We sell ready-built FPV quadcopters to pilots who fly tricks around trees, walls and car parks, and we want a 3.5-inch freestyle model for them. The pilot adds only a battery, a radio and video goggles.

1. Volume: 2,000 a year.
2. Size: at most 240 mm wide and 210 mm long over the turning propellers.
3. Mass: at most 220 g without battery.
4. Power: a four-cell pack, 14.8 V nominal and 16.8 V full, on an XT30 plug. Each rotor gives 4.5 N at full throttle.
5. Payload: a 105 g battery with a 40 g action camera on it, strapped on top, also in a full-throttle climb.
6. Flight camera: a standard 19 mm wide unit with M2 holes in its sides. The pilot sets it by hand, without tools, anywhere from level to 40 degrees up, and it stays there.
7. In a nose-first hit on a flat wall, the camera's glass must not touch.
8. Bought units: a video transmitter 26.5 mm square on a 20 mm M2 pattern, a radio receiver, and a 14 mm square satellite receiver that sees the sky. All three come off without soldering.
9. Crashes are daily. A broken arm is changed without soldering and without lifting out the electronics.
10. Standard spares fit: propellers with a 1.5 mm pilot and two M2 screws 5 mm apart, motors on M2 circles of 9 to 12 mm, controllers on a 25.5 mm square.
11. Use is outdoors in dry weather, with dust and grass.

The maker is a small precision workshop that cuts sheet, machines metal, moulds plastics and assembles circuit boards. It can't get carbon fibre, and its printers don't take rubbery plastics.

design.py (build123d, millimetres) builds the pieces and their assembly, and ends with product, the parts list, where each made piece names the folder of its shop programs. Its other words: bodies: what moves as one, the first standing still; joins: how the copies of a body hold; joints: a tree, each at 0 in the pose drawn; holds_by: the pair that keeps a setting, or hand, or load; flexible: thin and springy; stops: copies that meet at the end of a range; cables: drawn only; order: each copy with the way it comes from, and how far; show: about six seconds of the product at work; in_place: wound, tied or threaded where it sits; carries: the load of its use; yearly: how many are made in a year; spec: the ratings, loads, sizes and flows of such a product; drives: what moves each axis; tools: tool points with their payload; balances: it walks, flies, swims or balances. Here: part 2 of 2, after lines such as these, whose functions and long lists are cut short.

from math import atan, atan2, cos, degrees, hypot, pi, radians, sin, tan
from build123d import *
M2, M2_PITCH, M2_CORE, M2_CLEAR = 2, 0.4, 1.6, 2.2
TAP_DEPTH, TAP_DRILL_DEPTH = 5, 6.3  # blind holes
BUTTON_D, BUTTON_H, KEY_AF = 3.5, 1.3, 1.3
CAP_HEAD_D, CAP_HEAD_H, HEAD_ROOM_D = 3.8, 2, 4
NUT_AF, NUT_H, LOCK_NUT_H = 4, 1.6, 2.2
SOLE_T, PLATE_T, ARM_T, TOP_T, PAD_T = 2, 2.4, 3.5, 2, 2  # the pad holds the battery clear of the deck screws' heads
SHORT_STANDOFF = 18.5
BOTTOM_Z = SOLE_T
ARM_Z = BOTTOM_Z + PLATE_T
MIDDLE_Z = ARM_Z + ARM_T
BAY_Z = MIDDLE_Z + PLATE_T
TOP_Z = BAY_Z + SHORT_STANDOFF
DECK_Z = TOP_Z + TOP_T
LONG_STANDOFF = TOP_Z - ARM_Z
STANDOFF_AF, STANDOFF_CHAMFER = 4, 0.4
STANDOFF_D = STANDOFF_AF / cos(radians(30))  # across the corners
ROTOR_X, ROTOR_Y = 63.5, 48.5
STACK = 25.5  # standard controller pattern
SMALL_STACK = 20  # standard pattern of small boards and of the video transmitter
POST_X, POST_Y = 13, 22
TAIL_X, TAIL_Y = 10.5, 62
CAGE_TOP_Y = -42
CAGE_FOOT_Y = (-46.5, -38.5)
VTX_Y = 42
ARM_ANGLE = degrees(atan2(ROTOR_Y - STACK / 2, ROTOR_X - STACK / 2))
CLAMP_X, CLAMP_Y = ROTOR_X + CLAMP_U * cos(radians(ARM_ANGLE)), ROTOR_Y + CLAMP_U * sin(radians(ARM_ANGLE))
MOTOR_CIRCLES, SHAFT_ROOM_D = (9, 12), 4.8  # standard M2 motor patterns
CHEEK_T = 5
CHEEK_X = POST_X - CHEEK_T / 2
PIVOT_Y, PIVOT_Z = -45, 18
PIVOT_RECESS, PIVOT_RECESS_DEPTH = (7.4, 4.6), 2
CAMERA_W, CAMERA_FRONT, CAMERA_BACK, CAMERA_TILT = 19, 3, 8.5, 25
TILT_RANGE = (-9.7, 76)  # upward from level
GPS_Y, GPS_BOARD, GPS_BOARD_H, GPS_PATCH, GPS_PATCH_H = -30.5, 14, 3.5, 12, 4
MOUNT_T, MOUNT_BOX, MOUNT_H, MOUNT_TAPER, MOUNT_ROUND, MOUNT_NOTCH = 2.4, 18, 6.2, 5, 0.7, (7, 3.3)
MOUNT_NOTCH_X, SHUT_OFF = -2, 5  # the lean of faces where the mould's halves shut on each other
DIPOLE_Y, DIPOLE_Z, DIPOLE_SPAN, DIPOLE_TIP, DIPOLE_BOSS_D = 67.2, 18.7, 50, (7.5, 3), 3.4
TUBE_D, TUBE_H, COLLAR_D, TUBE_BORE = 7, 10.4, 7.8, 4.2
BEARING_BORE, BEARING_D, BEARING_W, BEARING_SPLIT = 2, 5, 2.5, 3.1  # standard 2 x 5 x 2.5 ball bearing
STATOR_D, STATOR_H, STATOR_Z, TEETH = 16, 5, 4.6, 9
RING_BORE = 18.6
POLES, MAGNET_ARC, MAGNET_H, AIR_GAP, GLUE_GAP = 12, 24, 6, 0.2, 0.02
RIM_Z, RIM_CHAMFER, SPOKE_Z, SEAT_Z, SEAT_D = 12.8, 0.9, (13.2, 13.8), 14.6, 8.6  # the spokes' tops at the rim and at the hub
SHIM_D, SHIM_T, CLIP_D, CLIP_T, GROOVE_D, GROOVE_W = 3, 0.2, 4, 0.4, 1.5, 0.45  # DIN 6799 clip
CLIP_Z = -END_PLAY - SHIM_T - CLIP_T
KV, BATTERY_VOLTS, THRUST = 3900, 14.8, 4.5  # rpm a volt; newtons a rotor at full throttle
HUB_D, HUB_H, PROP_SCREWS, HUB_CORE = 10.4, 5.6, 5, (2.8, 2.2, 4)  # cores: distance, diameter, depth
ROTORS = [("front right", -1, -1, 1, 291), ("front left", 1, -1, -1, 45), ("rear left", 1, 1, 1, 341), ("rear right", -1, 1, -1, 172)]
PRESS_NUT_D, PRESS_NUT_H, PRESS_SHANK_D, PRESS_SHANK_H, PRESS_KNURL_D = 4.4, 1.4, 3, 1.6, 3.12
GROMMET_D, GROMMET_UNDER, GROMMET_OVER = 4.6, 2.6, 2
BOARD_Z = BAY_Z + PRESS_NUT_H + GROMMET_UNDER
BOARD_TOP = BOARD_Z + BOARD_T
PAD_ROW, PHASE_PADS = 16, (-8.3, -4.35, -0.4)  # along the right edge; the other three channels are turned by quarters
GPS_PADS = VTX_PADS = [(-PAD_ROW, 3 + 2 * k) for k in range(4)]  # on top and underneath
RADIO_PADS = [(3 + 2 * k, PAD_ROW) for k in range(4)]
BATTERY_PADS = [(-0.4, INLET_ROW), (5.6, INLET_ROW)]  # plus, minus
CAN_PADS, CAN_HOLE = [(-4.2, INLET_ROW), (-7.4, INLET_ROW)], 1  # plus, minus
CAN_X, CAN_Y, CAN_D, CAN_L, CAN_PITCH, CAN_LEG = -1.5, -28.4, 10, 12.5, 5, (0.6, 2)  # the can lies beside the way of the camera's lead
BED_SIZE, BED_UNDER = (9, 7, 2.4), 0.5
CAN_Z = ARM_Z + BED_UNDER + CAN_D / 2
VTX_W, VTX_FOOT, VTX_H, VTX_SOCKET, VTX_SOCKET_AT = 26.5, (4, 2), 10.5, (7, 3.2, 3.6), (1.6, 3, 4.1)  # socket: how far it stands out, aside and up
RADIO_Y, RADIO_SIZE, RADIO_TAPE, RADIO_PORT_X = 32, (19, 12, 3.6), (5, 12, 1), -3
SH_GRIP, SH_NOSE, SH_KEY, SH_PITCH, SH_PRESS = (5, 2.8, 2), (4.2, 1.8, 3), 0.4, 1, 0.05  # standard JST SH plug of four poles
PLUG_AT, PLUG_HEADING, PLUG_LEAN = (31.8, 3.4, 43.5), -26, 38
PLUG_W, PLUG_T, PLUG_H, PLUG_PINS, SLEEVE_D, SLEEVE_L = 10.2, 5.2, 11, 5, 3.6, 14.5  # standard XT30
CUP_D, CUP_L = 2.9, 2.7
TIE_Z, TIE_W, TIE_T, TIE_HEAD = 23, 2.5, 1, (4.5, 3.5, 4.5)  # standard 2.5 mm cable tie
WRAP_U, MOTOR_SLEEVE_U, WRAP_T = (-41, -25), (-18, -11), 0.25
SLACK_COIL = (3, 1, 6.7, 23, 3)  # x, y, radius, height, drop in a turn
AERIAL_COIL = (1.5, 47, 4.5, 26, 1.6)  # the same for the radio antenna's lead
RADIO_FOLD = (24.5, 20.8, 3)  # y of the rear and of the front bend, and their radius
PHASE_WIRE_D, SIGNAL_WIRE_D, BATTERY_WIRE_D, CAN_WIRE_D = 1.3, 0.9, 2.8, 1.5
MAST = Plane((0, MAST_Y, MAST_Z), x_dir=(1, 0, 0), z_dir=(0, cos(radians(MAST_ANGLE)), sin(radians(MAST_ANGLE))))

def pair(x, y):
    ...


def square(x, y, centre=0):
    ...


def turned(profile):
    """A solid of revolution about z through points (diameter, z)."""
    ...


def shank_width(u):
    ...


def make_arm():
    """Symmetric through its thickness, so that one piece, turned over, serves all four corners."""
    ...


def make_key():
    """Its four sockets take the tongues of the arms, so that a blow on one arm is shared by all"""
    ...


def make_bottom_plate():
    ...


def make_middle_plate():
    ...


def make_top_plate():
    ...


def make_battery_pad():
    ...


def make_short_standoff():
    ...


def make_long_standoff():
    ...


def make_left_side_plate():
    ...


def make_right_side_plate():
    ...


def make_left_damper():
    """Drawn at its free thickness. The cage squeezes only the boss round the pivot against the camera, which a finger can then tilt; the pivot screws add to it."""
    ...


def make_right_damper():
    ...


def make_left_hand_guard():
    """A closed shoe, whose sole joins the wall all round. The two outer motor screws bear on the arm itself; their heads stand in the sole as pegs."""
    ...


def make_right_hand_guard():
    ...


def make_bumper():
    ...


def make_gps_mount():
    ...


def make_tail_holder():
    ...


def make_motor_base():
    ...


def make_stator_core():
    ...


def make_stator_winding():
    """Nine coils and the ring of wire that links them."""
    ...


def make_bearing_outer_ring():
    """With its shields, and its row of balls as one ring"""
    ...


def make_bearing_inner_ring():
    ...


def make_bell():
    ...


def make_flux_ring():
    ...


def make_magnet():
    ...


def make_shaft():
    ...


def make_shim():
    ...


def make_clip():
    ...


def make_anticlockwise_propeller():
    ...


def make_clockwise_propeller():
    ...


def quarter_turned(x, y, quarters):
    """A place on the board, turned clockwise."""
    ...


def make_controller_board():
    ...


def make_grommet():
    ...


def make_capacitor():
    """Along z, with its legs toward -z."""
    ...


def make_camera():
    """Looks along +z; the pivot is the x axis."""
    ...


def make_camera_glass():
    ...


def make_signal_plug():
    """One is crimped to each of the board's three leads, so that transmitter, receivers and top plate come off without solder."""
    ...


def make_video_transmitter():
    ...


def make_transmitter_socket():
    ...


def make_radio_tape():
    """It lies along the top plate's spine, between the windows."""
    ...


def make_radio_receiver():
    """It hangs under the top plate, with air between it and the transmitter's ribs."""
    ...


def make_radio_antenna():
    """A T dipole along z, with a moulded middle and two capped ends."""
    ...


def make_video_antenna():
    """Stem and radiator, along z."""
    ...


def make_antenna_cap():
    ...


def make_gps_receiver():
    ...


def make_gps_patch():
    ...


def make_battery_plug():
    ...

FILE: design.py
def make_plug_pin():
    """Its collar is moulded into the plug; the lead is soldered into its cup."""
    return turned([(0, -CUP_L), (CUP_D - 0.4, -CUP_L), (CUP_D, 0.3 - CUP_L), (CUP_D, 0), (2.4, 0), (2.4, 1.5), (3.2, 1.5), (3.2, 3), (2, 3), (2, PLUG_H - 1.3), (1.2, PLUG_H - 0.8), (0, PLUG_H - 0.8)])


def make_lead_sleeve():
    """Shrunk over a solder cup of the plug and its lead."""
    return turned([(BATTERY_WIRE_D, 0), (SLEEVE_D, 0), (SLEEVE_D, -4), (SLEEVE_D - 0.3, -5), (SLEEVE_D - 0.3, -SLEEVE_L), (BATTERY_WIRE_D, -SLEEVE_L)])


def make_lead_tie():
    """Lashes both battery leads, which run along x, across the left front standoff, so that a pull ends there."""
    reach = (STANDOFF_AF + BATTERY_WIRE_D) / 2
    with BuildPart() as tie:
        Cylinder(STANDOFF_D / 2 + TIE_T, 20)
        Cylinder(STANDOFF_D / 2, 20, mode=Mode.SUBTRACT)
        split(bisect_by=Plane.XZ)
        with BuildSketch(Plane.YZ), Locations((reach, 0)):
            SlotOverall(2 * BATTERY_WIRE_D + 2 * TIE_T, BATTERY_WIRE_D + 2 * TIE_T, rotation=90)
            SlotOverall(2 * BATTERY_WIRE_D, BATTERY_WIRE_D, rotation=90, mode=Mode.SUBTRACT)
            Rectangle(10, 20, align=(Align.MAX, Align.CENTER), mode=Mode.SUBTRACT)
        extrude(amount=10, both=True)
        Box(30, 30, TIE_W, rotation=(0, 45, 0), mode=Mode.INTERSECT)
        ends = tie.faces().filter_by(Plane.XZ).sort_by(Axis.X)
        loft(ends[:2], ruled=True)
        loft(ends[-2:], ruled=True)
        with Locations((0, -STANDOFF_D / 2 - TIE_T / 2, 0)):
            Box(*TIE_HEAD, rotation=(0, 45, 0), align=(Align.CENTER, Align.MAX, Align.CENTER))
    return tie.part


def make_capacitor_bed():
    """Silicone that holds the capacitor on the bottom plate. Only two limp wires lead from it to the board, which so floats on its grommets alone."""
    with BuildPart() as bed:
        with Locations((CAN_X + CAN_L - 0.5, CAN_Y, ARM_Z)):
            Box(*BED_SIZE, align=(Align.MAX, Align.CENTER, Align.MIN))
        add(CAN * make_capacitor(), mode=Mode.SUBTRACT)
    return bed.part


def make_motor_sleeve():
    """Shrunk over a motor's three wires where they leave it, in the motor's own coordinates."""
    with BuildPart() as sleeve:
        with BuildSketch(Plane.YZ.offset(MOTOR_SLEEVE_U[0])), Locations((0, WRAP_T + PHASE_WIRE_D / 2)):
            SlotOverall(3 * PHASE_WIRE_D + 2 * WRAP_T, PHASE_WIRE_D + 2 * WRAP_T)
            SlotOverall(3 * PHASE_WIRE_D, PHASE_WIRE_D, mode=Mode.SUBTRACT)
        extrude(amount=MOTOR_SLEEVE_U[1] - MOTOR_SLEEVE_U[0])
    return sleeve.part


def make_wire_wrap():
    """Tape round an arm and its three wires, in the arm's own coordinates."""
    wires, over = 1.5 * PHASE_WIRE_D + 0.2, ARM_T + PHASE_WIRE_D + 0.1
    with BuildPart() as wrap:
        for t, mode in ((WRAP_T, Mode.ADD), (0, Mode.SUBTRACT)):
            for u in WRAP_U:
                side = shank_width(u) / 2 + t
                with BuildSketch(Plane.YZ.offset(u)):
                    Polygon((-side, -t), (side, -t), (side, ARM_T + t / 2), (wires + t / 2, over + t), (-wires - t / 2, over + t), (-side, ARM_T + t / 2), align=None)
            loft(mode=mode)
    return wrap.part


# ================= Fasteners =================

def button_screw(length):
    with BuildPart() as screw:
        with BuildSketch(Plane.XZ):
            with BuildLine():
                Polyline((1, BUTTON_H), (0, BUTTON_H), (0, -length), (M2 / 2 - 0.2, -length), (M2 / 2, 0.2 - length), (M2 / 2, 0), (BUTTON_D / 2, 0), (BUTTON_D / 2, 0.3))
                RadiusArc((BUTTON_D / 2, 0.3), (1, BUTTON_H), -1.6)
            make_face()
        revolve(axis=Axis.Z)
        with BuildSketch(Plane.XY.offset(BUTTON_H)):
            RegularPolygon(KEY_AF / 2, 6, major_radius=False)
        extrude(amount=-0.9, mode=Mode.SUBTRACT)
    return screw.part


def cap_screw(length):
    with BuildPart() as screw:
        add(turned([(0, -length), (M2 - 0.5, -length), (M2, 0.25 - length), (M2, 0), (CAP_HEAD_D, 0), (CAP_HEAD_D, CAP_HEAD_H - 0.2),
                    (CAP_HEAD_D - 0.3, CAP_HEAD_H), (0, CAP_HEAD_H)]))
        with BuildSketch(Plane.XY.offset(CAP_HEAD_H)):
            RegularPolygon(0.75, 6, major_radius=False)
        extrude(amount=-1.1, mode=Mode.SUBTRACT)
    return screw.part


def make_lock_nut():
    """It stays where it is set on the soft grommet."""
    with BuildPart() as nut:
        with BuildSketch():
            RegularPolygon(NUT_AF / 2, 6, major_radius=False)
        extrude(amount=NUT_H)
        add(turned([(M2, 0), (NUT_AF, 0), (NUT_AF + 0.8, 0.3), (NUT_AF + 0.8, NUT_H - 0.3), (NUT_AF, NUT_H), (M2, NUT_H)]), mode=Mode.INTERSECT)
        add(turned([(M2, NUT_H), (NUT_AF - 0.2, NUT_H), (NUT_AF - 0.2, LOCK_NUT_H - 0.3), (NUT_AF - 0.8, LOCK_NUT_H), (M2, LOCK_NUT_H)]))
    return nut.part


def make_press_nut():
    """Its knurled shank bites into the plate."""
    return turned([(M2, -PRESS_SHANK_H), (PRESS_SHANK_D - 0.4, -PRESS_SHANK_H), (PRESS_KNURL_D, 0.3 - PRESS_SHANK_H), (PRESS_KNURL_D, 0), (PRESS_NUT_D, 0),
                   (PRESS_NUT_D, PRESS_NUT_H - 0.3), (PRESS_NUT_D - 0.6, PRESS_NUT_H), (M2, PRESS_NUT_H)])


# ================= Places =================

UPSIDE_DOWN = Rot(180, 0, 0)
ARMS = [Pos(side * ROTOR_X, end * ROTOR_Y, 0) * Rot(0, 0, degrees(atan2(end * sin(radians(ARM_ANGLE)), side * cos(radians(ARM_ANGLE))))) for _, side, end, _, _ in ROTORS]
MOTORS = [arm * Pos(0, 0, MIDDLE_Z) for arm in ARMS]
BELLS = [Pos(side * ROTOR_X, end * ROTOR_Y, MIDDLE_Z) * Rot(0, 0, angle) for _, side, end, _, angle in ROTORS]
BEARING_Z = (0, TUBE_H - BEARING_W)
MOTOR_SCREW = MOTOR_CIRCLES[1] / 2 * cos(radians(45))
CAMERA = Pos(0, PIVOT_Y, PIVOT_Z) * Rot(90 - CAMERA_TILT, 0, 0)
PLUG = Pos(*PLUG_AT) * Rot(0, 0, PLUG_HEADING) * Rot(-PLUG_LEAN, 0, 0)
CAN = Pos(CAN_X, CAN_Y, CAN_Z) * Rot(0, 90, 0)
STACK_HOLES = square(STACK / 2, STACK / 2)
VTX, GPS, RADIO = Pos(0, VTX_Y, BAY_Z), Pos(0, GPS_Y, DECK_Z), Pos(0, RADIO_Y, TOP_Z - RADIO_TAPE[2] - RADIO_SIZE[2])
# The mouths of the sockets, in their units' coordinates, with z pointing out
VTX_PORTS = [Rot(0, 0, angle) * Pos(-VTX_SOCKET_AT[1], -VTX_W / 2 - VTX_SOCKET_AT[0], VTX_SOCKET_AT[2]) * Rot(90, 0, 0) for angle in (0, -90)]
RADIO_PORT = Pos(RADIO_PORT_X, -RADIO_SIZE[1] / 2, RADIO_SIZE[2] / 2) * Rot(90, 0, 0)
GPS_PORT = Pos(MOUNT_NOTCH_X, GPS_BOARD / 2, MOUNT_NOTCH[1] / 2) * Rot(0, 0, 180) * Rot(90, 0, 0)
SIGNAL_PLUGS = [VTX * VTX_PORTS[0], RADIO * RADIO_PORT, GPS * GPS_PORT]

if __name__ == "__main__":
    arm, wrap, base, core, winding = make_arm(), make_wire_wrap(), make_motor_base(), make_stator_core(), make_stator_winding()
    outer_ring, inner_ring, bell, flux_ring, magnet = make_bearing_outer_ring(), make_bearing_inner_ring(), make_bell(), make_flux_ring(), make_magnet()
    shaft, shim, clip, propeller_screw = make_shaft(), make_shim(), make_clip(), cap_screw(8)
    propeller = {1: make_anticlockwise_propeller(), -1: make_clockwise_propeller()}
    left_hand_guard, right_hand_guard = make_left_hand_guard(), make_right_hand_guard()
    short_standoff, long_standoff, grommet, press_nut = make_short_standoff(), make_long_standoff(), make_grommet(), make_press_nut()
    pin, sleeve, lock_nut, socket = make_plug_pin(), make_lead_sleeve(), make_lock_nut(), make_transmitter_socket()
    signal_plug, motor_sleeve, guard_screw = make_signal_plug(), make_motor_sleeve(), cap_screw(6)
    screw = {length: button_screw(length) for length in (6, 7, 10, 22)}
    assembly = Compound(children=[
        Pos(0, 0, BOTTOM_Z) * make_bottom_plate(),  # Bottom plate-1
        Pos(0, 0, ARM_Z) * make_key(),  # Key-1
        *[place * (Pos(0, 0, MIDDLE_Z) * UPSIDE_DOWN if k % 2 else Pos(0, 0, ARM_Z)) * arm for k, place in enumerate(ARMS)],  # Arm
        Pos(0, 0, MIDDLE_Z) * make_middle_plate(),  # Middle plate-1
        Pos(0, 0, TOP_Z) * make_top_plate(),  # Top plate-1
        Pos(0, 0, DECK_Z) * make_battery_pad(),  # Battery pad-1
        *[Pos(x, y, BAY_Z) * press_nut for x, y in square(CLAMP_X, CLAMP_Y) + STACK_HOLES],  # Press nut
        *[Pos(x, y, BOTTOM_Z) * UPSIDE_DOWN * screw[10] for x, y in square(CLAMP_X, CLAMP_Y)],  # Arm screw
        *[Pos(x, y, BOTTOM_Z) * UPSIDE_DOWN * screw[22] for x, y in STACK_HOLES],  # Stack screw
        *[Pos(x, y, BOARD_TOP + GROMMET_OVER) * lock_nut for x, y in STACK_HOLES],  # Board nut
        *[Pos(x, y, ARM_Z) * long_standoff for x, y in pair(POST_X, -POST_Y)],  # Long standoff
        *[Pos(x, y, BAY_Z) * short_standoff for x, y in pair(POST_X, POST_Y) + pair(TAIL_X, TAIL_Y)],  # Short standoff
        *[Pos(x, y, BOTTOM_Z) * UPSIDE_DOWN * screw[6] for x, y in pair(POST_X, -POST_Y)],  # Standoff screw
        *[Pos(x, y, MIDDLE_Z) * UPSIDE_DOWN * screw[6] for x, y in pair(POST_X, POST_Y) + pair(TAIL_X, TAIL_Y)],  # Standoff screw
        *[Pos(x, y, DECK_Z) * screw[6] for x, y in pair(POST_X, POST_Y) + pair(TAIL_X, TAIL_Y)],  # Deck screw
        make_left_side_plate(),  # Left side plate-1
        make_right_side_plate(),  # Right side plate-1
        make_left_damper(),  # Left damper-1
        make_right_damper(),  # Right damper-1
        CAMERA * make_camera(),  # Camera-1
        CAMERA * make_camera_glass(),  # Camera glass-1
        *[Pos(side * (CHEEK_X + CHEEK_T - PIVOT_RECESS_DEPTH), PIVOT_Y, PIVOT_Z) * Rot(0, side * 90, 0) * screw[6] for side in (-1, 1)],  # Camera screw
        make_bumper(),  # Bumper-1
        *[Pos(x, y, BUTTON_H) * UPSIDE_DOWN * screw[7] for x, y in pair(POST_X, CAGE_FOOT_Y[0])],  # Bumper screw
        *[Pos(x, y, BOTTOM_Z) * UPSIDE_DOWN * screw[6] for x, y in pair(POST_X, CAGE_FOOT_Y[1])],  # Cage screw
        Pos(0, 0, DECK_Z) * make_gps_mount(),  # GPS mount-1
        GPS * make_gps_receiver(),  # GPS receiver-1
        GPS * make_gps_patch(),  # GPS patch-1
        *[Pos(x, y, DECK_Z + MOUNT_T - BUTTON_H) * screw[7] for x, y in pair(POST_X, CAGE_TOP_Y) + pair(POST_X, -POST_Y)],  # Mount screw
        make_tail_holder(),  # Tail holder-1
        MAST.location * make_video_antenna(),  # Video antenna-1
        MAST.location * make_antenna_cap(),  # Antenna cap-1
        Pos(0, DIPOLE_Y, DIPOLE_Z) * Rot(0, 90, 0) * make_radio_antenna(),  # Radio antenna-1
        VTX * make_video_transmitter(),  # Video transmitter-1
        *[VTX * port * socket for port in VTX_PORTS],  # Transmitter socket
        *[Pos(x, y, MIDDLE_Z) * UPSIDE_DOWN * screw[6] for x, y in square(SMALL_STACK / 2, SMALL_STACK / 2, VTX_Y)],  # Transmitter screw
        Pos(0, RADIO_Y, TOP_Z) * make_radio_tape(),  # Radio tape-1
        RADIO * make_radio_receiver(),  # Radio receiver-1
        *[place * signal_plug for place in SIGNAL_PLUGS],  # Signal plug
        Pos(0, 0, BOARD_Z) * make_controller_board(),  # Controller board-1
        *[Pos(x, y, BAY_Z + PRESS_NUT_H) * grommet for x, y in STACK_HOLES],  # Grommet
        CAN * make_capacitor(),  # Capacitor-1
        make_capacitor_bed(),  # Capacitor bed-1
        Pos(POST_X, -POST_Y, TIE_Z) * make_lead_tie(),  # Lead tie-1
        PLUG * make_battery_plug(),  # Battery plug-1
        *[PLUG * Pos(x, y) * pin for x, y in pair(PLUG_PINS / 2, 0)],  # Plug pin
        *[PLUG * Pos(x, y) * sleeve for x, y in pair(PLUG_PINS / 2, 0)],  # Lead sleeve
        *[place * left_hand_guard for place in ARMS[::2]],  # Left-hand guard
        *[place * right_hand_guard for place in ARMS[1::2]],  # Right-hand guard
        *[place * Pos(0, 0, ARM_Z) * wrap for place in ARMS],  # Wire wrap
        *[place * motor_sleeve for place in MOTORS],  # Motor sleeve
        *[place * Pos(-MOTOR_SCREW, w, ARM_Z) * UPSIDE_DOWN * screw[6] for place in ARMS for w in (-MOTOR_SCREW, MOTOR_SCREW)],  # Motor screw
        *[place * Pos(MOTOR_SCREW, w, ARM_Z) * UPSIDE_DOWN * guard_screw for place in ARMS for w in (-MOTOR_SCREW, MOTOR_SCREW)],  # Guard screw
        *[place * base for place in MOTORS],  # Motor base
        *[place * core for place in MOTORS],  # Stator core
        *[place * winding for place in MOTORS],  # Stator winding
        *[place * Pos(0, 0, z) * outer_ring for place in MOTORS for z in BEARING_Z],  # Bearing outer ring
        *[place * Pos(0, 0, z) * inner_ring for place in BELLS for z in BEARING_Z],  # Bearing inner ring
        *[place * bell for place in BELLS],  # Bell
        *[place * flux_ring for place in BELLS],  # Flux ring
        *[place * Rot(0, 0, k * 360 / POLES) * magnet for place in BELLS for k in range(POLES)],  # Magnet
        *[place * shaft for place in BELLS],  # Shaft
        *[place * Pos(0, 0, CLIP_Z + CLIP_T) * shim for place in BELLS],  # Shim
        *[place * Pos(0, 0, CLIP_Z) * clip for place in BELLS],  # Clip
        *[place * Pos(0, 0, SEAT_Z) * propeller[1] for place in BELLS[::2]],  # Anticlockwise propeller
        *[place * Pos(0, 0, SEAT_Z) * propeller[-1] for place in BELLS[1::2]],  # Clockwise propeller
        *[place * Pos(0, y, SEAT_Z + HUB_H) * propeller_screw for place in BELLS for y in (-PROP_SCREWS / 2, PROP_SCREWS / 2)],  # Propeller screw
    ])


# ================= Product =================

def copies(name, count, first=1):
    return [f"{name}-{first + k}" for k in range(count)]


def thread(male, start, end):
    return {"male": male, "d": M2, "pitch": M2_PITCH, "from": list(start), "to": list(end)}


def button(length, finish="blackened steel"):
    return {"bought": f"button head socket screw M2 x {length}, ISO 7380 form, class 10.9, with thread lock patch", "material": "steel", "finish": finish,
            "threads": [thread(True, (0, 0, 0), (0, 0, -length))]}


def cap(length):
    return {"bought": f"socket cap screw M2 x {length}, ISO 4762, class 12.9, with nylon locking patch", "material": "steel", "finish": "blackened steel",
            "threads": [thread(True, (0, 0, 0), (0, 0, -length))]}


def blind(x, y, z, way):
    return thread(False, (x, y, z), (x, y, z + way * TAP_DEPTH))


def lead(d, finish, points, bodies=()):
    """A cable through points; at each it runs parallel to the line between its neighbours."""
    points = [Vector(*p) for p in points]
    ways = [(points[min(k + 1, len(points) - 1)] - points[max(k - 1, 0)]).normalized() for k in range(len(points))]
    return {"d": d, "finish": finish, "through": [[bodies[k] if k < len(bodies) else "frame", [round(v, 2) for v in p], [round(v, 3) for v in w]]
                                                  for k, (p, w) in enumerate(zip(points, ways))]}


def at(place, *point):
    return tuple((place * Pos(*point)).position)


def phase_wire(rotor, phase):
    """From the winding, along the arm and under its wrap, to a pad on the board's edge."""
    w, on_arm, on_pad, half_turn = (1 - phase) * PHASE_WIRE_D, PHASE_WIRE_D / 2 + 0.03, BOARD_TOP + PHASE_WIRE_D / 2, 2 * (rotor // 2)
    sleeved = [(u, WRAP_T + PHASE_WIRE_D / 2) for u in reversed(MOTOR_SLEEVE_U)]
    run = [at(MOTORS[rotor], u, w, z) for u, z in ((-5.6, 2.7), (-8.5, 1.2), *sleeved, (WRAP_U[1], on_arm), (WRAP_U[0], on_arm), (-43, on_arm + 0.25))]
    if rotor % 2:  # between a standoff and a grommet
        bend = [(22.7 + w / 2, -19.8 + w, 12), (16.5, -17.7 + w, on_pad)] + [(11.8 - 3.5 * phase, -18.1 + w, on_pad)] * (phase > 0)
    else:
        bend = [(-24 + 0.8 * w, -18.7 - 0.6 * w, 11.8), (-21 + 0.9 * w, -11.5 - 1.3 * w, 15.8)]
    pad = quarter_turned(-PAD_ROW, PHASE_PADS[phase], 3 * (rotor % 2))
    return lead(PHASE_WIRE_D, "black rubber", run + [(*quarter_turned(x, y, half_turn), z) for x, y, z in (*bend, (*pad, on_pad))])


def battery_lead(pole):
    (x, y), pin = BATTERY_PADS[pole], (1 - 2 * pole) * PLUG_PINS / 2
    tied = [(POST_X + along, (STANDOFF_AF + BATTERY_WIRE_D) / 2 - POST_Y, TIE_Z + (0.5 - pole) * BATTERY_WIRE_D) for along in ((-4, 0), (-1.5, 3.5))[pole]]
    bend = [[(1, -21.2, 21.6), (4.6, -19.2, 24.2), *tied, (21, -18.2, 24.5), (27.4, -13.6, 24.9)], [(7.6, -19.6, 20.3), *tied, (19.8, -16.6, 21.6), (21.7, -12.6, 24.2)]][pole]
    return lead(BATTERY_WIRE_D, ("#d8381c rubber", "black rubber")[pole],
                [(x, y, BOARD_TOP + BATTERY_WIRE_D / 2), *bend, *[at(PLUG, pin, 0, z) for z in (-SLEEVE_L - 1.5, -SLEEVE_L / 2, -CUP_L)]])


def can_lead(pole):
    """From a leg of the capacitor, in a free loop, up into its hole in the board."""
    leg = at(CAN, (1 - 2 * pole) * CAN_PITCH / 2, 0, -CAN_LEG[1])
    loop = [[(-8.6, -27, 7.4), (-9.2, -23.6, 7.9), (-6.2, -21.4, 9.6)], [(-8.8, -27.6, 11.6), (-9.9, -25.2, 11.2), (-8.6, -22.8, 11.9)]][pole]
    return lead(CAN_WIRE_D, ("#d8381c rubber", "black rubber")[pole], [leg, *loop, (*CAN_PADS[pole], BOARD_Z - CAN_WIRE_D / 2)])


def slack_coil(x, y, radius, top, drop):
    """One turn of a lead, which pays out as the camera tilts or the top plate is lifted."""
    return [(x + radius * cos(k * pi / 4), y + radius * sin(k * pi / 4), top - drop * k / 8) for k in range(9)]


def radio_fold(wire):
    """An S of slack behind the board, so that the top plate lifts far enough for fingers to reach the radio receiver's plug."""
    (rear, front, radius), (pad_x, pad_y) = RADIO_FOLD, RADIO_PADS[wire]
    plug_x, _, top = at(SIGNAL_PLUGS[1], (wire - 1.5) * SH_PITCH, 0, 0)
    bends = [(y + way * radius * sin(k * pi / 4), top - radius * (below + cos(k * pi / 4))) for y, way, below in ((rear, 1, 3), (front, -1, 1)) for k in range(5)]
    return [(pad_x, pad_y + 2.5, BOARD_TOP + SIGNAL_WIRE_D / 2), *[(pad_x + (plug_x - pad_x) * k / (len(bends) - 1), y, z) for k, (y, z) in enumerate(bends)]]


def signal_wires(pads, way, plug, z=BOARD_TOP + SIGNAL_WIRE_D / 2, hand=1):
    """Supply, transmit, ground and receive; way(k) gives the points between the k-th pad and the plug."""
    colours = ("#d8381c rubber", "white rubber", "black rubber", "#e0c020 rubber")
    return [lead(SIGNAL_WIRE_D, colour, [(x, y, z), *way(k), at(plug, hand * (k - 1.5) * SH_PITCH, 0, SH_GRIP[2])])
            for k, ((x, y), colour) in enumerate(zip(pads, colours))]


CARBON = {"material": "phenolic laminate", "finish": "#1e2123 plastic"}
TPU = {"material": "TPU", "finish": "#f28c12 plastic"}
ALLOY = {"material": "aluminium 7075-T6", "finish": "black anodised"}
STATOR = "wound brushless stator 1605, 9 slots, for 3900 KV at 16.8 V, 18 A"
BEARING = "ball bearing MR52ZZ, 2 x 5 x 2.5, shielded"
CAMERA_UNIT = "digital FPV micro camera, 19 mm, 1080p, with coaxial lead"
TRANSMITTER = "digital video transmitter 5.8 GHz, 7 to 26 V, 6 W, with low power until armed and thermal cut-back, 20 x 20 mounting"
GPS_UNIT = "satellite receiver module M10, 5 V 0.2 W, with 12 mm ceramic patch and JST SH socket"
ANTENNA = "circular polarised video antenna 5.8 GHz, U.FL"
PLUG_UNIT = "battery plug XT30U-M, two poles, 30 A class"
ROTOR_NAMES = [f"{name} rotor" for name, *_ in ROTORS]
PROPELLERS = ["Anticlockwise propeller-1", "Clockwise propeller-1", "Anticlockwise propeller-2", "Clockwise propeller-2"]
GUARDS = ["Left-hand guard-1", "Right-hand guard-1", "Left-hand guard-2", "Right-hand guard-2"]
TORQUE_A_AMPERE = 60 / (2 * pi * KV)
UP, DOWN = [0, 0, 1], [0, 0, -1]


def own(name, count, rotor):
    """The copies of a piece that belong to one rotor."""
    return copies(name, count, rotor * count + 1)


def put(names, way=UP, travel=30):
    return {"put": names if isinstance(names, list) else [names], "from": [round(v, 4) for v in way], "travel": travel}


def outward(place):
    return list(place.x_axis.direction)


def motor_steps(k):
    """Each magnet goes into its notch of the bell's comb; the cured rotor is spun, and balanced with putty behind its rim."""
    n = k + 1
    rotor = [{"put": [f"Bell-{n}"]}, put(f"Shaft-{n}", DOWN), put(f"Flux ring-{n}", DOWN), put(own("Magnet", POLES, k), DOWN)]
    motor = [{"put": [f"Motor base-{n}"]},
             *[put([f"Bearing outer ring-{2 * k + j}", f"Bearing inner ring-{2 * k + j}"], way) for j, way in ((1, DOWN), (2, UP))],
             put([f"Stator core-{n}", f"Stator winding-{n}"]), {"group": f"rotor {n}", "steps": rotor}, put(f"@rotor {n}"),
             put(f"Shim-{n}", DOWN), put(f"Clip-{n}", [-v for v in outward(BELLS[k])], 8)]
    return [put(GUARDS[k], outward(ARMS[k])), {"group": f"motor {n}", "steps": motor}, put(f"@motor {n}"),
            put(own("Motor screw", 2, k) + own("Guard screw", 2, k), DOWN)]


product = {
    "name": "3.5-inch freestyle quadcopter",
    "yearly": 2000,
    "balances": True,
    "pieces": {
        "Bottom plate": {"folder": "bottom_plate", **CARBON},
        "Middle plate": {"folder": "middle_plate", **CARBON},
        "Top plate": {"folder": "top_plate", **CARBON},
        "Arm": {"folder": "arm", **CARBON},
        "Key": {"folder": "key", **CARBON},
        "Battery pad": {"folder": "battery_pad", "material": "rubber", "finish": "#24282b rubber"},

        "Long standoff": {"folder": "long_standoff", **ALLOY, "threads": [blind(0, 0, 0, 1), blind(0, 0, LONG_STANDOFF, -1)]},
        "Short standoff": {"folder": "short_standoff", **ALLOY, "threads": [blind(0, 0, 0, 1), blind(0, 0, SHORT_STANDOFF, -1)]},
        "Left side plate": {"folder": "left_side_plate", **ALLOY},
        "Right side plate": {"folder": "right_side_plate", **ALLOY},
        "Left damper": {"folder": "left_damper", "material": "silicone", "finish": "#ee7a22 rubber"},
        "Right damper": {"folder": "right_damper", "material": "silicone", "finish": "#ee7a22 rubber"},
        "Left-hand guard": {"folder": "left_hand_guard", **TPU},
        "Right-hand guard": {"folder": "right_hand_guard", **TPU},
        "GPS mount": {"folder": "gps_mount", **TPU},
        "Tail holder": {"folder": "tail_holder", **TPU},
        "Bumper": {"folder": "bumper", "material": "TPU", "finish": "#17191a plastic"},
        "Motor base": {"folder": "motor_base", **ALLOY},
        "Bell": {"folder": "bell", "material": "aluminium 7075-T6", "finish": "#d2b437 anodised"},
        "Flux ring": {"folder": "flux_ring", "material": "free-cutting steel 11SMnPb30", "finish": "#1c4a7c paint"},
        "Shaft": {"folder": "shaft", "material": "stainless steel 420", "finish": "stainless steel"},
        "Anticlockwise propeller": {"folder": "anticlockwise_propeller", "material": "PC", "finish": "#352e1c clear plastic"},
        "Clockwise propeller": {"folder": "clockwise_propeller", "material": "PC", "finish": "#352e1c clear plastic"},
        "Controller board": {"folder": "controller_board", "material": "FR4", "finish": "#15181a plastic"},
        "Stator core": {"bought": STATOR, "material": "electrical steel", "finish": "#3c4043 steel", "grams": 2.9},
        "Stator winding": {"bought": STATOR, "material": "copper", "finish": "#8a3f1c copper", "grams": 2.1},
        "Bearing outer ring": {"bought": BEARING, "material": "steel", "finish": "steel", "grams": 0.16},
        "Bearing inner ring": {"bought": BEARING, "material": "steel", "finish": "steel", "grams": 0.05},
        "Magnet": {"bought": f"neodymium arc magnet N52SH, {RING_BORE} x {STATOR_D + 2 * AIR_GAP} x {MAGNET_H}, {MAGNET_ARC} degrees", "material": "neodymium",
                   "finish": "nickel", "grams": 0.18},
        "Shim": {"bought": "brass shim washer 2 x 3 x 0.2", "material": "brass", "finish": "brass"},
        "Clip": {"bought": "DIN6799 1.5"},
        "Propeller screw": cap(8),  # liquid thread locker would craze the propeller
        "Arm screw": button(10), "Stack screw": button(22, "zinc steel"), "Standoff screw": button(6), "Deck screw": button(6, "zinc steel"),
        "Camera screw": button(6), "Bumper screw": button(7), "Cage screw": button(6), "Mount screw": button(7, "zinc steel"),
        "Transmitter screw": button(6), "Motor screw": button(6), "Guard screw": cap(6),
        "Board nut": {"bought": "ISO10511 M2", "finish": "blackened steel"},
        "Press nut": {"bought": "knurled press nut M2 for a 3 mm hole", "material": "steel", "finish": "zinc steel",
                      "threads": [thread(False, (0, 0, -PRESS_SHANK_H), (0, 0, PRESS_NUT_H))]},
        "Grommet": {"bought": "silicone damping grommet M2 for a 3 mm board hole", "material": "silicone", "finish": "#b8431f rubber"},
        "Capacitor": {"bought": "low-ESR electrolytic capacitor 330 uF 35 V, 10 x 12.5", "material": "aluminium", "finish": "black plastic", "grams": 1.6},
        "Camera": {"bought": CAMERA_UNIT, "material": "aluminium", "finish": "#1b1c1e plastic", "grams": 7,
                   "threads": [thread(False, (x, 0, 0), (x - side * 3, 0, 0)) for side, x in ((-1, -CAMERA_W / 2), (1, CAMERA_W / 2))]},
        "Camera glass": {"bought": CAMERA_UNIT, "material": "glass", "finish": "#0d1a1c plastic", "grams": 0.2},
        "Video transmitter": {"bought": TRANSMITTER, "material": "aluminium", "finish": "#34393c anodised", "grams": 16,
                              "threads": [blind(x, y, 0, 1) for x, y in square(SMALL_STACK / 2, SMALL_STACK / 2)]},
        "Transmitter socket": {"bought": TRANSMITTER, "material": "PA6", "finish": "#e8e6d8 plastic", "grams": 0.1},
        "Radio receiver": {"bought": "radio control receiver 2.4 GHz, 5 V 0.3 W, in shrink sleeve, with JST SH socket", "material": "FR4", "finish": "#a5504c plastic", "grams": 1},
        "Radio tape": {"bought": "double-sided foam tape 5 x 12 x 1", "material": "foam", "finish": "black foam"},
        "Signal plug": {"bought": "JST SH plug SHR-04V-S, four poles, 1 A", "material": "PBT-GF30", "finish": "#e8e6d8 plastic", "grams": 0.05},
        "Radio antenna": {"bought": "T dipole antenna 2.4 GHz, U.FL", "material": "PVC", "finish": "black plastic", "grams": 0.9},
        "Video antenna": {"bought": ANTENNA, "material": "brass", "finish": "#5c4a33 plastic", "grams": 2},
        "Antenna cap": {"bought": ANTENNA, "material": "PC", "finish": "#2c2e22 clear plastic", "grams": 1},
        "GPS receiver": {"bought": GPS_UNIT, "material": "FR4", "finish": "zinc steel", "grams": 1},
        "GPS patch": {"bought": GPS_UNIT, "material": "ceramic", "finish": "#3a3d40 plastic", "grams": 2},
        "Battery plug": {"bought": PLUG_UNIT, "material": "PA6", "finish": "#f2c21b plastic", "grams": 0.7},
        "Plug pin": {"bought": PLUG_UNIT, "material": "brass", "finish": "gold", "grams": 0.12},
        "Lead sleeve": {"bought": "heat-shrink sleeve 4 x 15", "material": "rubber", "finish": "black rubber"},
        "Motor sleeve": {"bought": "heat-shrink sleeve 3 x 7", "material": "rubber", "finish": "black rubber"},
        "Lead tie": {"bought": "nylon cable tie 2.5 x 100, cut flush", "material": "PA6", "finish": "black plastic", "flexible": True},
        "Capacitor bed": {"bought": "neutral-cure silicone adhesive", "material": "silicone", "finish": "black rubber"},
        "Wire wrap": {"bought": "cloth adhesive tape, 16 mm", "material": "fabric", "finish": "#202325 fabric"},
    },
    "bodies": {
        "frame": ["Bottom plate-1"],
        "camera": ["Camera-1", "Camera glass-1", *copies("Camera screw", 2)],
        **{name: [PROPELLERS[k], *[c for piece, count in (("Bell", 1), ("Flux ring", 1), ("Magnet", POLES), ("Shaft", 1), ("Shim", 1), ("Clip", 1),
                                                          ("Bearing inner ring", 2), ("Propeller screw", 2)) for c in own(piece, count, k)]]
           for k, name in enumerate(ROTOR_NAMES)},
    },
    "joins": [
        *[[nut_name, "Middle plate-1", "press"] for nut_name in copies("Press nut", 8)],
        ["Battery pad-1", "Top plate-1", "glue"],
        ["Radio tape-1", "Top plate-1", "glue"], ["Radio receiver-1", "Radio tape-1", "glue"],
        *[[plug, unit, "press"] for plug, unit in zip(copies("Signal plug", 3), ("Transmitter socket-1", "Radio receiver-1", "GPS receiver-1"))],
        ["Video antenna-1", "Tail holder-1", "press"], ["Radio antenna-1", "Tail holder-1", "snap"],
        *[[f"Lead sleeve-{n}", f"Plug pin-{n}", "press"] for n in (1, 2)],  # shrunk on by heat
        ["Lead tie-1", "Long standoff-2", "tie"],
        ["Capacitor bed-1", "Capacitor-1", "glue"], ["Capacitor bed-1", "Bottom plate-1", "glue"],
        *[join for k in range(4) for join in (
            [f"Wire wrap-{k + 1}", f"Arm-{k + 1}", "glue"],
            [f"Stator core-{k + 1}", f"Motor base-{k + 1}", "glue"],
            *[[ring, f"Motor base-{k + 1}", "glue"] for ring in own("Bearing outer ring", 2, k)],
            [f"Shaft-{k + 1}", f"Bell-{k + 1}", "press"],
            [f"Flux ring-{k + 1}", f"Bell-{k + 1}", "glue"],
            [f"Clip-{k + 1}", f"Shaft-{k + 1}", "snap"],
            *[[pole, f"Flux ring-{k + 1}", "glue"] for pole in own("Magnet", POLES, k)])],
    ],
    "joints": [
        *[{"name": name, "type": "hinge", "on": "frame", "moves": name, "at": at(MOTORS[k], 0, 0, TUBE_H / 2), "axis": [0, 0, ROTORS[k][3]]}
          for k, name in enumerate(ROTOR_NAMES)],
        {"name": "camera tilt", "type": "hinge", "on": "frame", "moves": "camera", "at": [0, PIVOT_Y, PIVOT_Z], "axis": [-1, 0, 0],
         "range": [limit - CAMERA_TILT for limit in TILT_RANGE], "holds_by": ["Left damper-1", "Camera-1"]},
    ],
    "stops": [{"joint": "camera tilt", "at": limit - CAMERA_TILT, "between": ["Camera-1", "Top plate-1"]} for limit in TILT_RANGE],
    # Direct drive: 7 A lasting; 15 A and 34,000 rpm at full throttle, when pack and leads (0.05 ohm at 60 A) drop 3 V and winding and bridge (0.2 ohm) 3 V more.
    # On a fresher pack the board holds the sum to 60 A by its shunt. With its payload it hovers at 14,500 rpm.
    "drives": [{"joint": name, "by": [f"Stator core-{k + 1}", f"Magnet-{k * POLES + 1}"], "rated": round(7 * TORQUE_A_AMPERE, 3),
                "peak": round(15 * TORQUE_A_AMPERE, 3), "speed": 34000 * 6} for k, name in enumerate(ROTOR_NAMES)],
    # The payload is the pilot's: a 105 g battery and a 40 g action camera on it, under a strap for which 4 mm are kept free below the top plate.
    "tools": [{"on": "Battery pad-1", "at": [0, 10, DECK_Z + PAD_T], "payload_kg": 0.145}],
    "carries": [{"on": ["Battery pad-1"], "newtons": 8}],  # the payload in a climb at full throttle
    # Rails. Battery: 14.8 V (16.8 full), 5 A in a hover, 28 A lasting and 60 A for seconds, from the XT30 plug by two 16 AWG leads to the board,
    # with the capacitor across it on two 22 AWG wires. Like all of its kind it has no fuse, which would drop it from the sky; the board watches the
    # pack's voltage, and its current by a 0.5 milliohm shunt. 12 V, 0.1 A, from a linear regulator: the four gate drivers.
    # 5 V, 2 A, from the board's step-down converter, or else from USB, which leaves the transmitter off: radio receiver and satellite receiver.
    # 3.3 V, 1 A, from a linear regulator: processors and sensors. A TVS array at the USB socket guards its two data lines.
    # Motors: each has a gate driver and six 30 V 35 A transistors on the board, and three 24 AWG wires; its place is read from the idle phase.
    # Video transmitter: battery rail and a serial port, four wires and a plug; it feeds the camera by a coaxial lead, and its antenna by another.
    # Radio receiver and satellite receiver: 5 V and a serial port each, four wires and a plug. Gyro and barometer are on the board.
    # There is no brake, fan or stop button: the radio's arming switch cuts the drives through the receiver, and the plug isolates.
    "cables": [
        *[phase_wire(rotor, phase) for rotor in range(4) for phase in range(3)],
        battery_lead(0), battery_lead(1), can_lead(0), can_lead(1),
        *signal_wires(VTX_PADS, lambda k: [(-20.4 + 1.05 * k, 7.5 + 1.4 * k, 13.2), (-19.3 + k, 14.8 - 0.1 * k, 12.9), (-14 + 0.4 * k, 18.8 - 0.9 * k, 12.9),
                                           (-7.5 + 0.8 * k, 20.6 - 0.8 * k, 13.2)], SIGNAL_PLUGS[0], BOARD_Z - SIGNAL_WIRE_D / 2),
        *signal_wires(RADIO_PADS, radio_fold, SIGNAL_PLUGS[1]),
        *signal_wires(GPS_PADS, lambda k: [(-12.5 + 0.6 * k, 1.5 + 1.4 * k, 20.4), (-9 + 1.1 * k, -7, 23), (-5.4 + 1.1 * k, -14.2, 25.6), (-4.2 + k, -15.6, 30),
                                           (-3.8 + k, -16.2, 35), (-3.6 + k, -18.4, 35.8), (-3.5 + k, -20.2, 33)], SIGNAL_PLUGS[2], hand=-1),
        lead(2, "black rubber", [at(CAMERA, -3, 5, -CAMERA_BACK), (-3.6, -29, 18.6), (-4.2, -22, 20.4), (-2, -13.5, 22), (5.8, -6.8, 23), *slack_coil(*SLACK_COIL),
                                 (7, 7.5, 19.8), (0.5, 13, 19.4), (-1, 22, 18.4), (-1, VTX_Y - VTX_W / 2, 18)], ["camera"]),
        lead(1.4, "black rubber", [(0, VTX_Y + VTX_W / 2, 14.6), at(MAST.location, 0, 0, -8), at(MAST.location, 0, 0, 0)]),
        lead(1, "black rubber", [at(RADIO, 2, RADIO_SIZE[1] / 2, RADIO_SIZE[2] / 2), *slack_coil(*AERIAL_COIL), (3, 57, 23.4), (1.9, 62, 20),
                                 (1.9, DIPOLE_Y - DIPOLE_BOSS_D / 2, DIPOLE_Z)]),
    ],
    "order": [
        # The stack screws, started in their press nuts, line the two plates up; the arms then slide in round them, and their tongues centre the key.
        {"put": ["Bottom plate-1"]}, put("Key-1"),
        {"group": "middle plate", "steps": [{"put": ["Middle plate-1"]}, put(copies("Press nut", 8))]}, put("@middle plate"), put(copies("Stack screw", 4), DOWN),
        *[put(f"Arm-{k + 1}", outward(place)) for k, place in enumerate(ARMS)], put(copies("Arm screw", 4), DOWN),
        put(copies("Long standoff", 2) + copies("Short standoff", 4)), put(copies("Standoff screw", 6), DOWN),
        *[step for k in range(4) for step in motor_steps(k)],
        {"put": ["Capacitor bed-1"], "in_place": "poured"}, put("Capacitor-1"),
        # The battery's leads, the capacitor's wires and the three signal leads are soldered to the board on the bench, with both its faces free.
        {"group": "battery lead", "steps": [{"put": ["Battery plug-1", *copies("Plug pin", 2)]}, put(copies("Lead sleeve", 2), -PLUG.z_axis.direction)]},
        {"group": "board", "steps": [{"put": ["Controller board-1"]}, put("@battery lead"),
                                     *[put(name, Vector(x, y).normalized(), 8) for name, (x, y) in zip(copies("Grommet", 4), STACK_HOLES)]]}, put("@board"),
        put(copies("Board nut", 4)),
        {"put": copies("Motor sleeve", 4), "in_place": "threaded"}, {"put": copies("Wire wrap", 4), "in_place": "wound"}, {"put": ["Lead tie-1"], "in_place": "tied"},
        {"group": "left cheek", "steps": [{"put": ["Left side plate-1"]}, put("Left damper-1", [-1, 0, 0])]},
        {"group": "right cheek", "steps": [{"put": ["Right side plate-1"]}, put("Right damper-1", [1, 0, 0])]},
        {"group": "cage", "steps": [{"put": ["Camera-1", "Camera glass-1"]}, put("@left cheek", [1, 0, 0]), put("@right cheek", [-1, 0, 0]),
                                    put("Camera screw-1", [-1, 0, 0]), put("Camera screw-2", [1, 0, 0])]},
        put("@cage", travel=40), put(copies("Cage screw", 2), DOWN), put("Bumper-1", DOWN), put(copies("Bumper screw", 2), DOWN),
        {"group": "transmitter", "steps": [{"put": ["Video transmitter-1", *copies("Transmitter socket", 2)]}, put("Signal plug-1", [0, -1, 0], 8)]},
        put("@transmitter"), put(copies("Transmitter screw", 4), DOWN),
        put("Tail holder-1"), put("Radio antenna-1", [0, 1, 0]), put(["Video antenna-1", "Antenna cap-1"], MAST.z_dir),
        {"group": "deck", "steps": [{"put": ["Top plate-1"]}, put("Radio tape-1", DOWN), put("Radio receiver-1", DOWN), put("Signal plug-2", [0, -1, 0], 8)]},
        put("@deck", travel=20), put(copies("Deck screw", 4)),
        # The third plug comes up through the top plate's slot.
        {"group": "satellite receiver", "steps": [{"put": ["GPS mount-1"]}, put(["GPS receiver-1", "GPS patch-1"], DOWN), put("Signal plug-3", [0, 1, 0], 8)]},
        put("@satellite receiver"), put(copies("Mount screw", 4)), put("Battery pad-1"),
        put(PROPELLERS), put(copies("Propeller screw", 8)),
    ],
    "show": [
        {"move": {"camera tilt": -CAMERA_TILT}, "seconds": 0.8},
        {"move": {"camera tilt": 15}, "seconds": 1},
        {"move": {name: 360 for name in ROTOR_NAMES}, "seconds": 1.2},
        {"move": {"camera tilt": 15, **{name: 2880 for name in ROTOR_NAMES}}, "seconds": 3, "steady": True},
    ],
    "spec": {"grams": 180, "volts": BATTERY_VOLTS, "loads": [{"on": name, "newtons": THRUST, "way": UP} for name in PROPELLERS]},
}
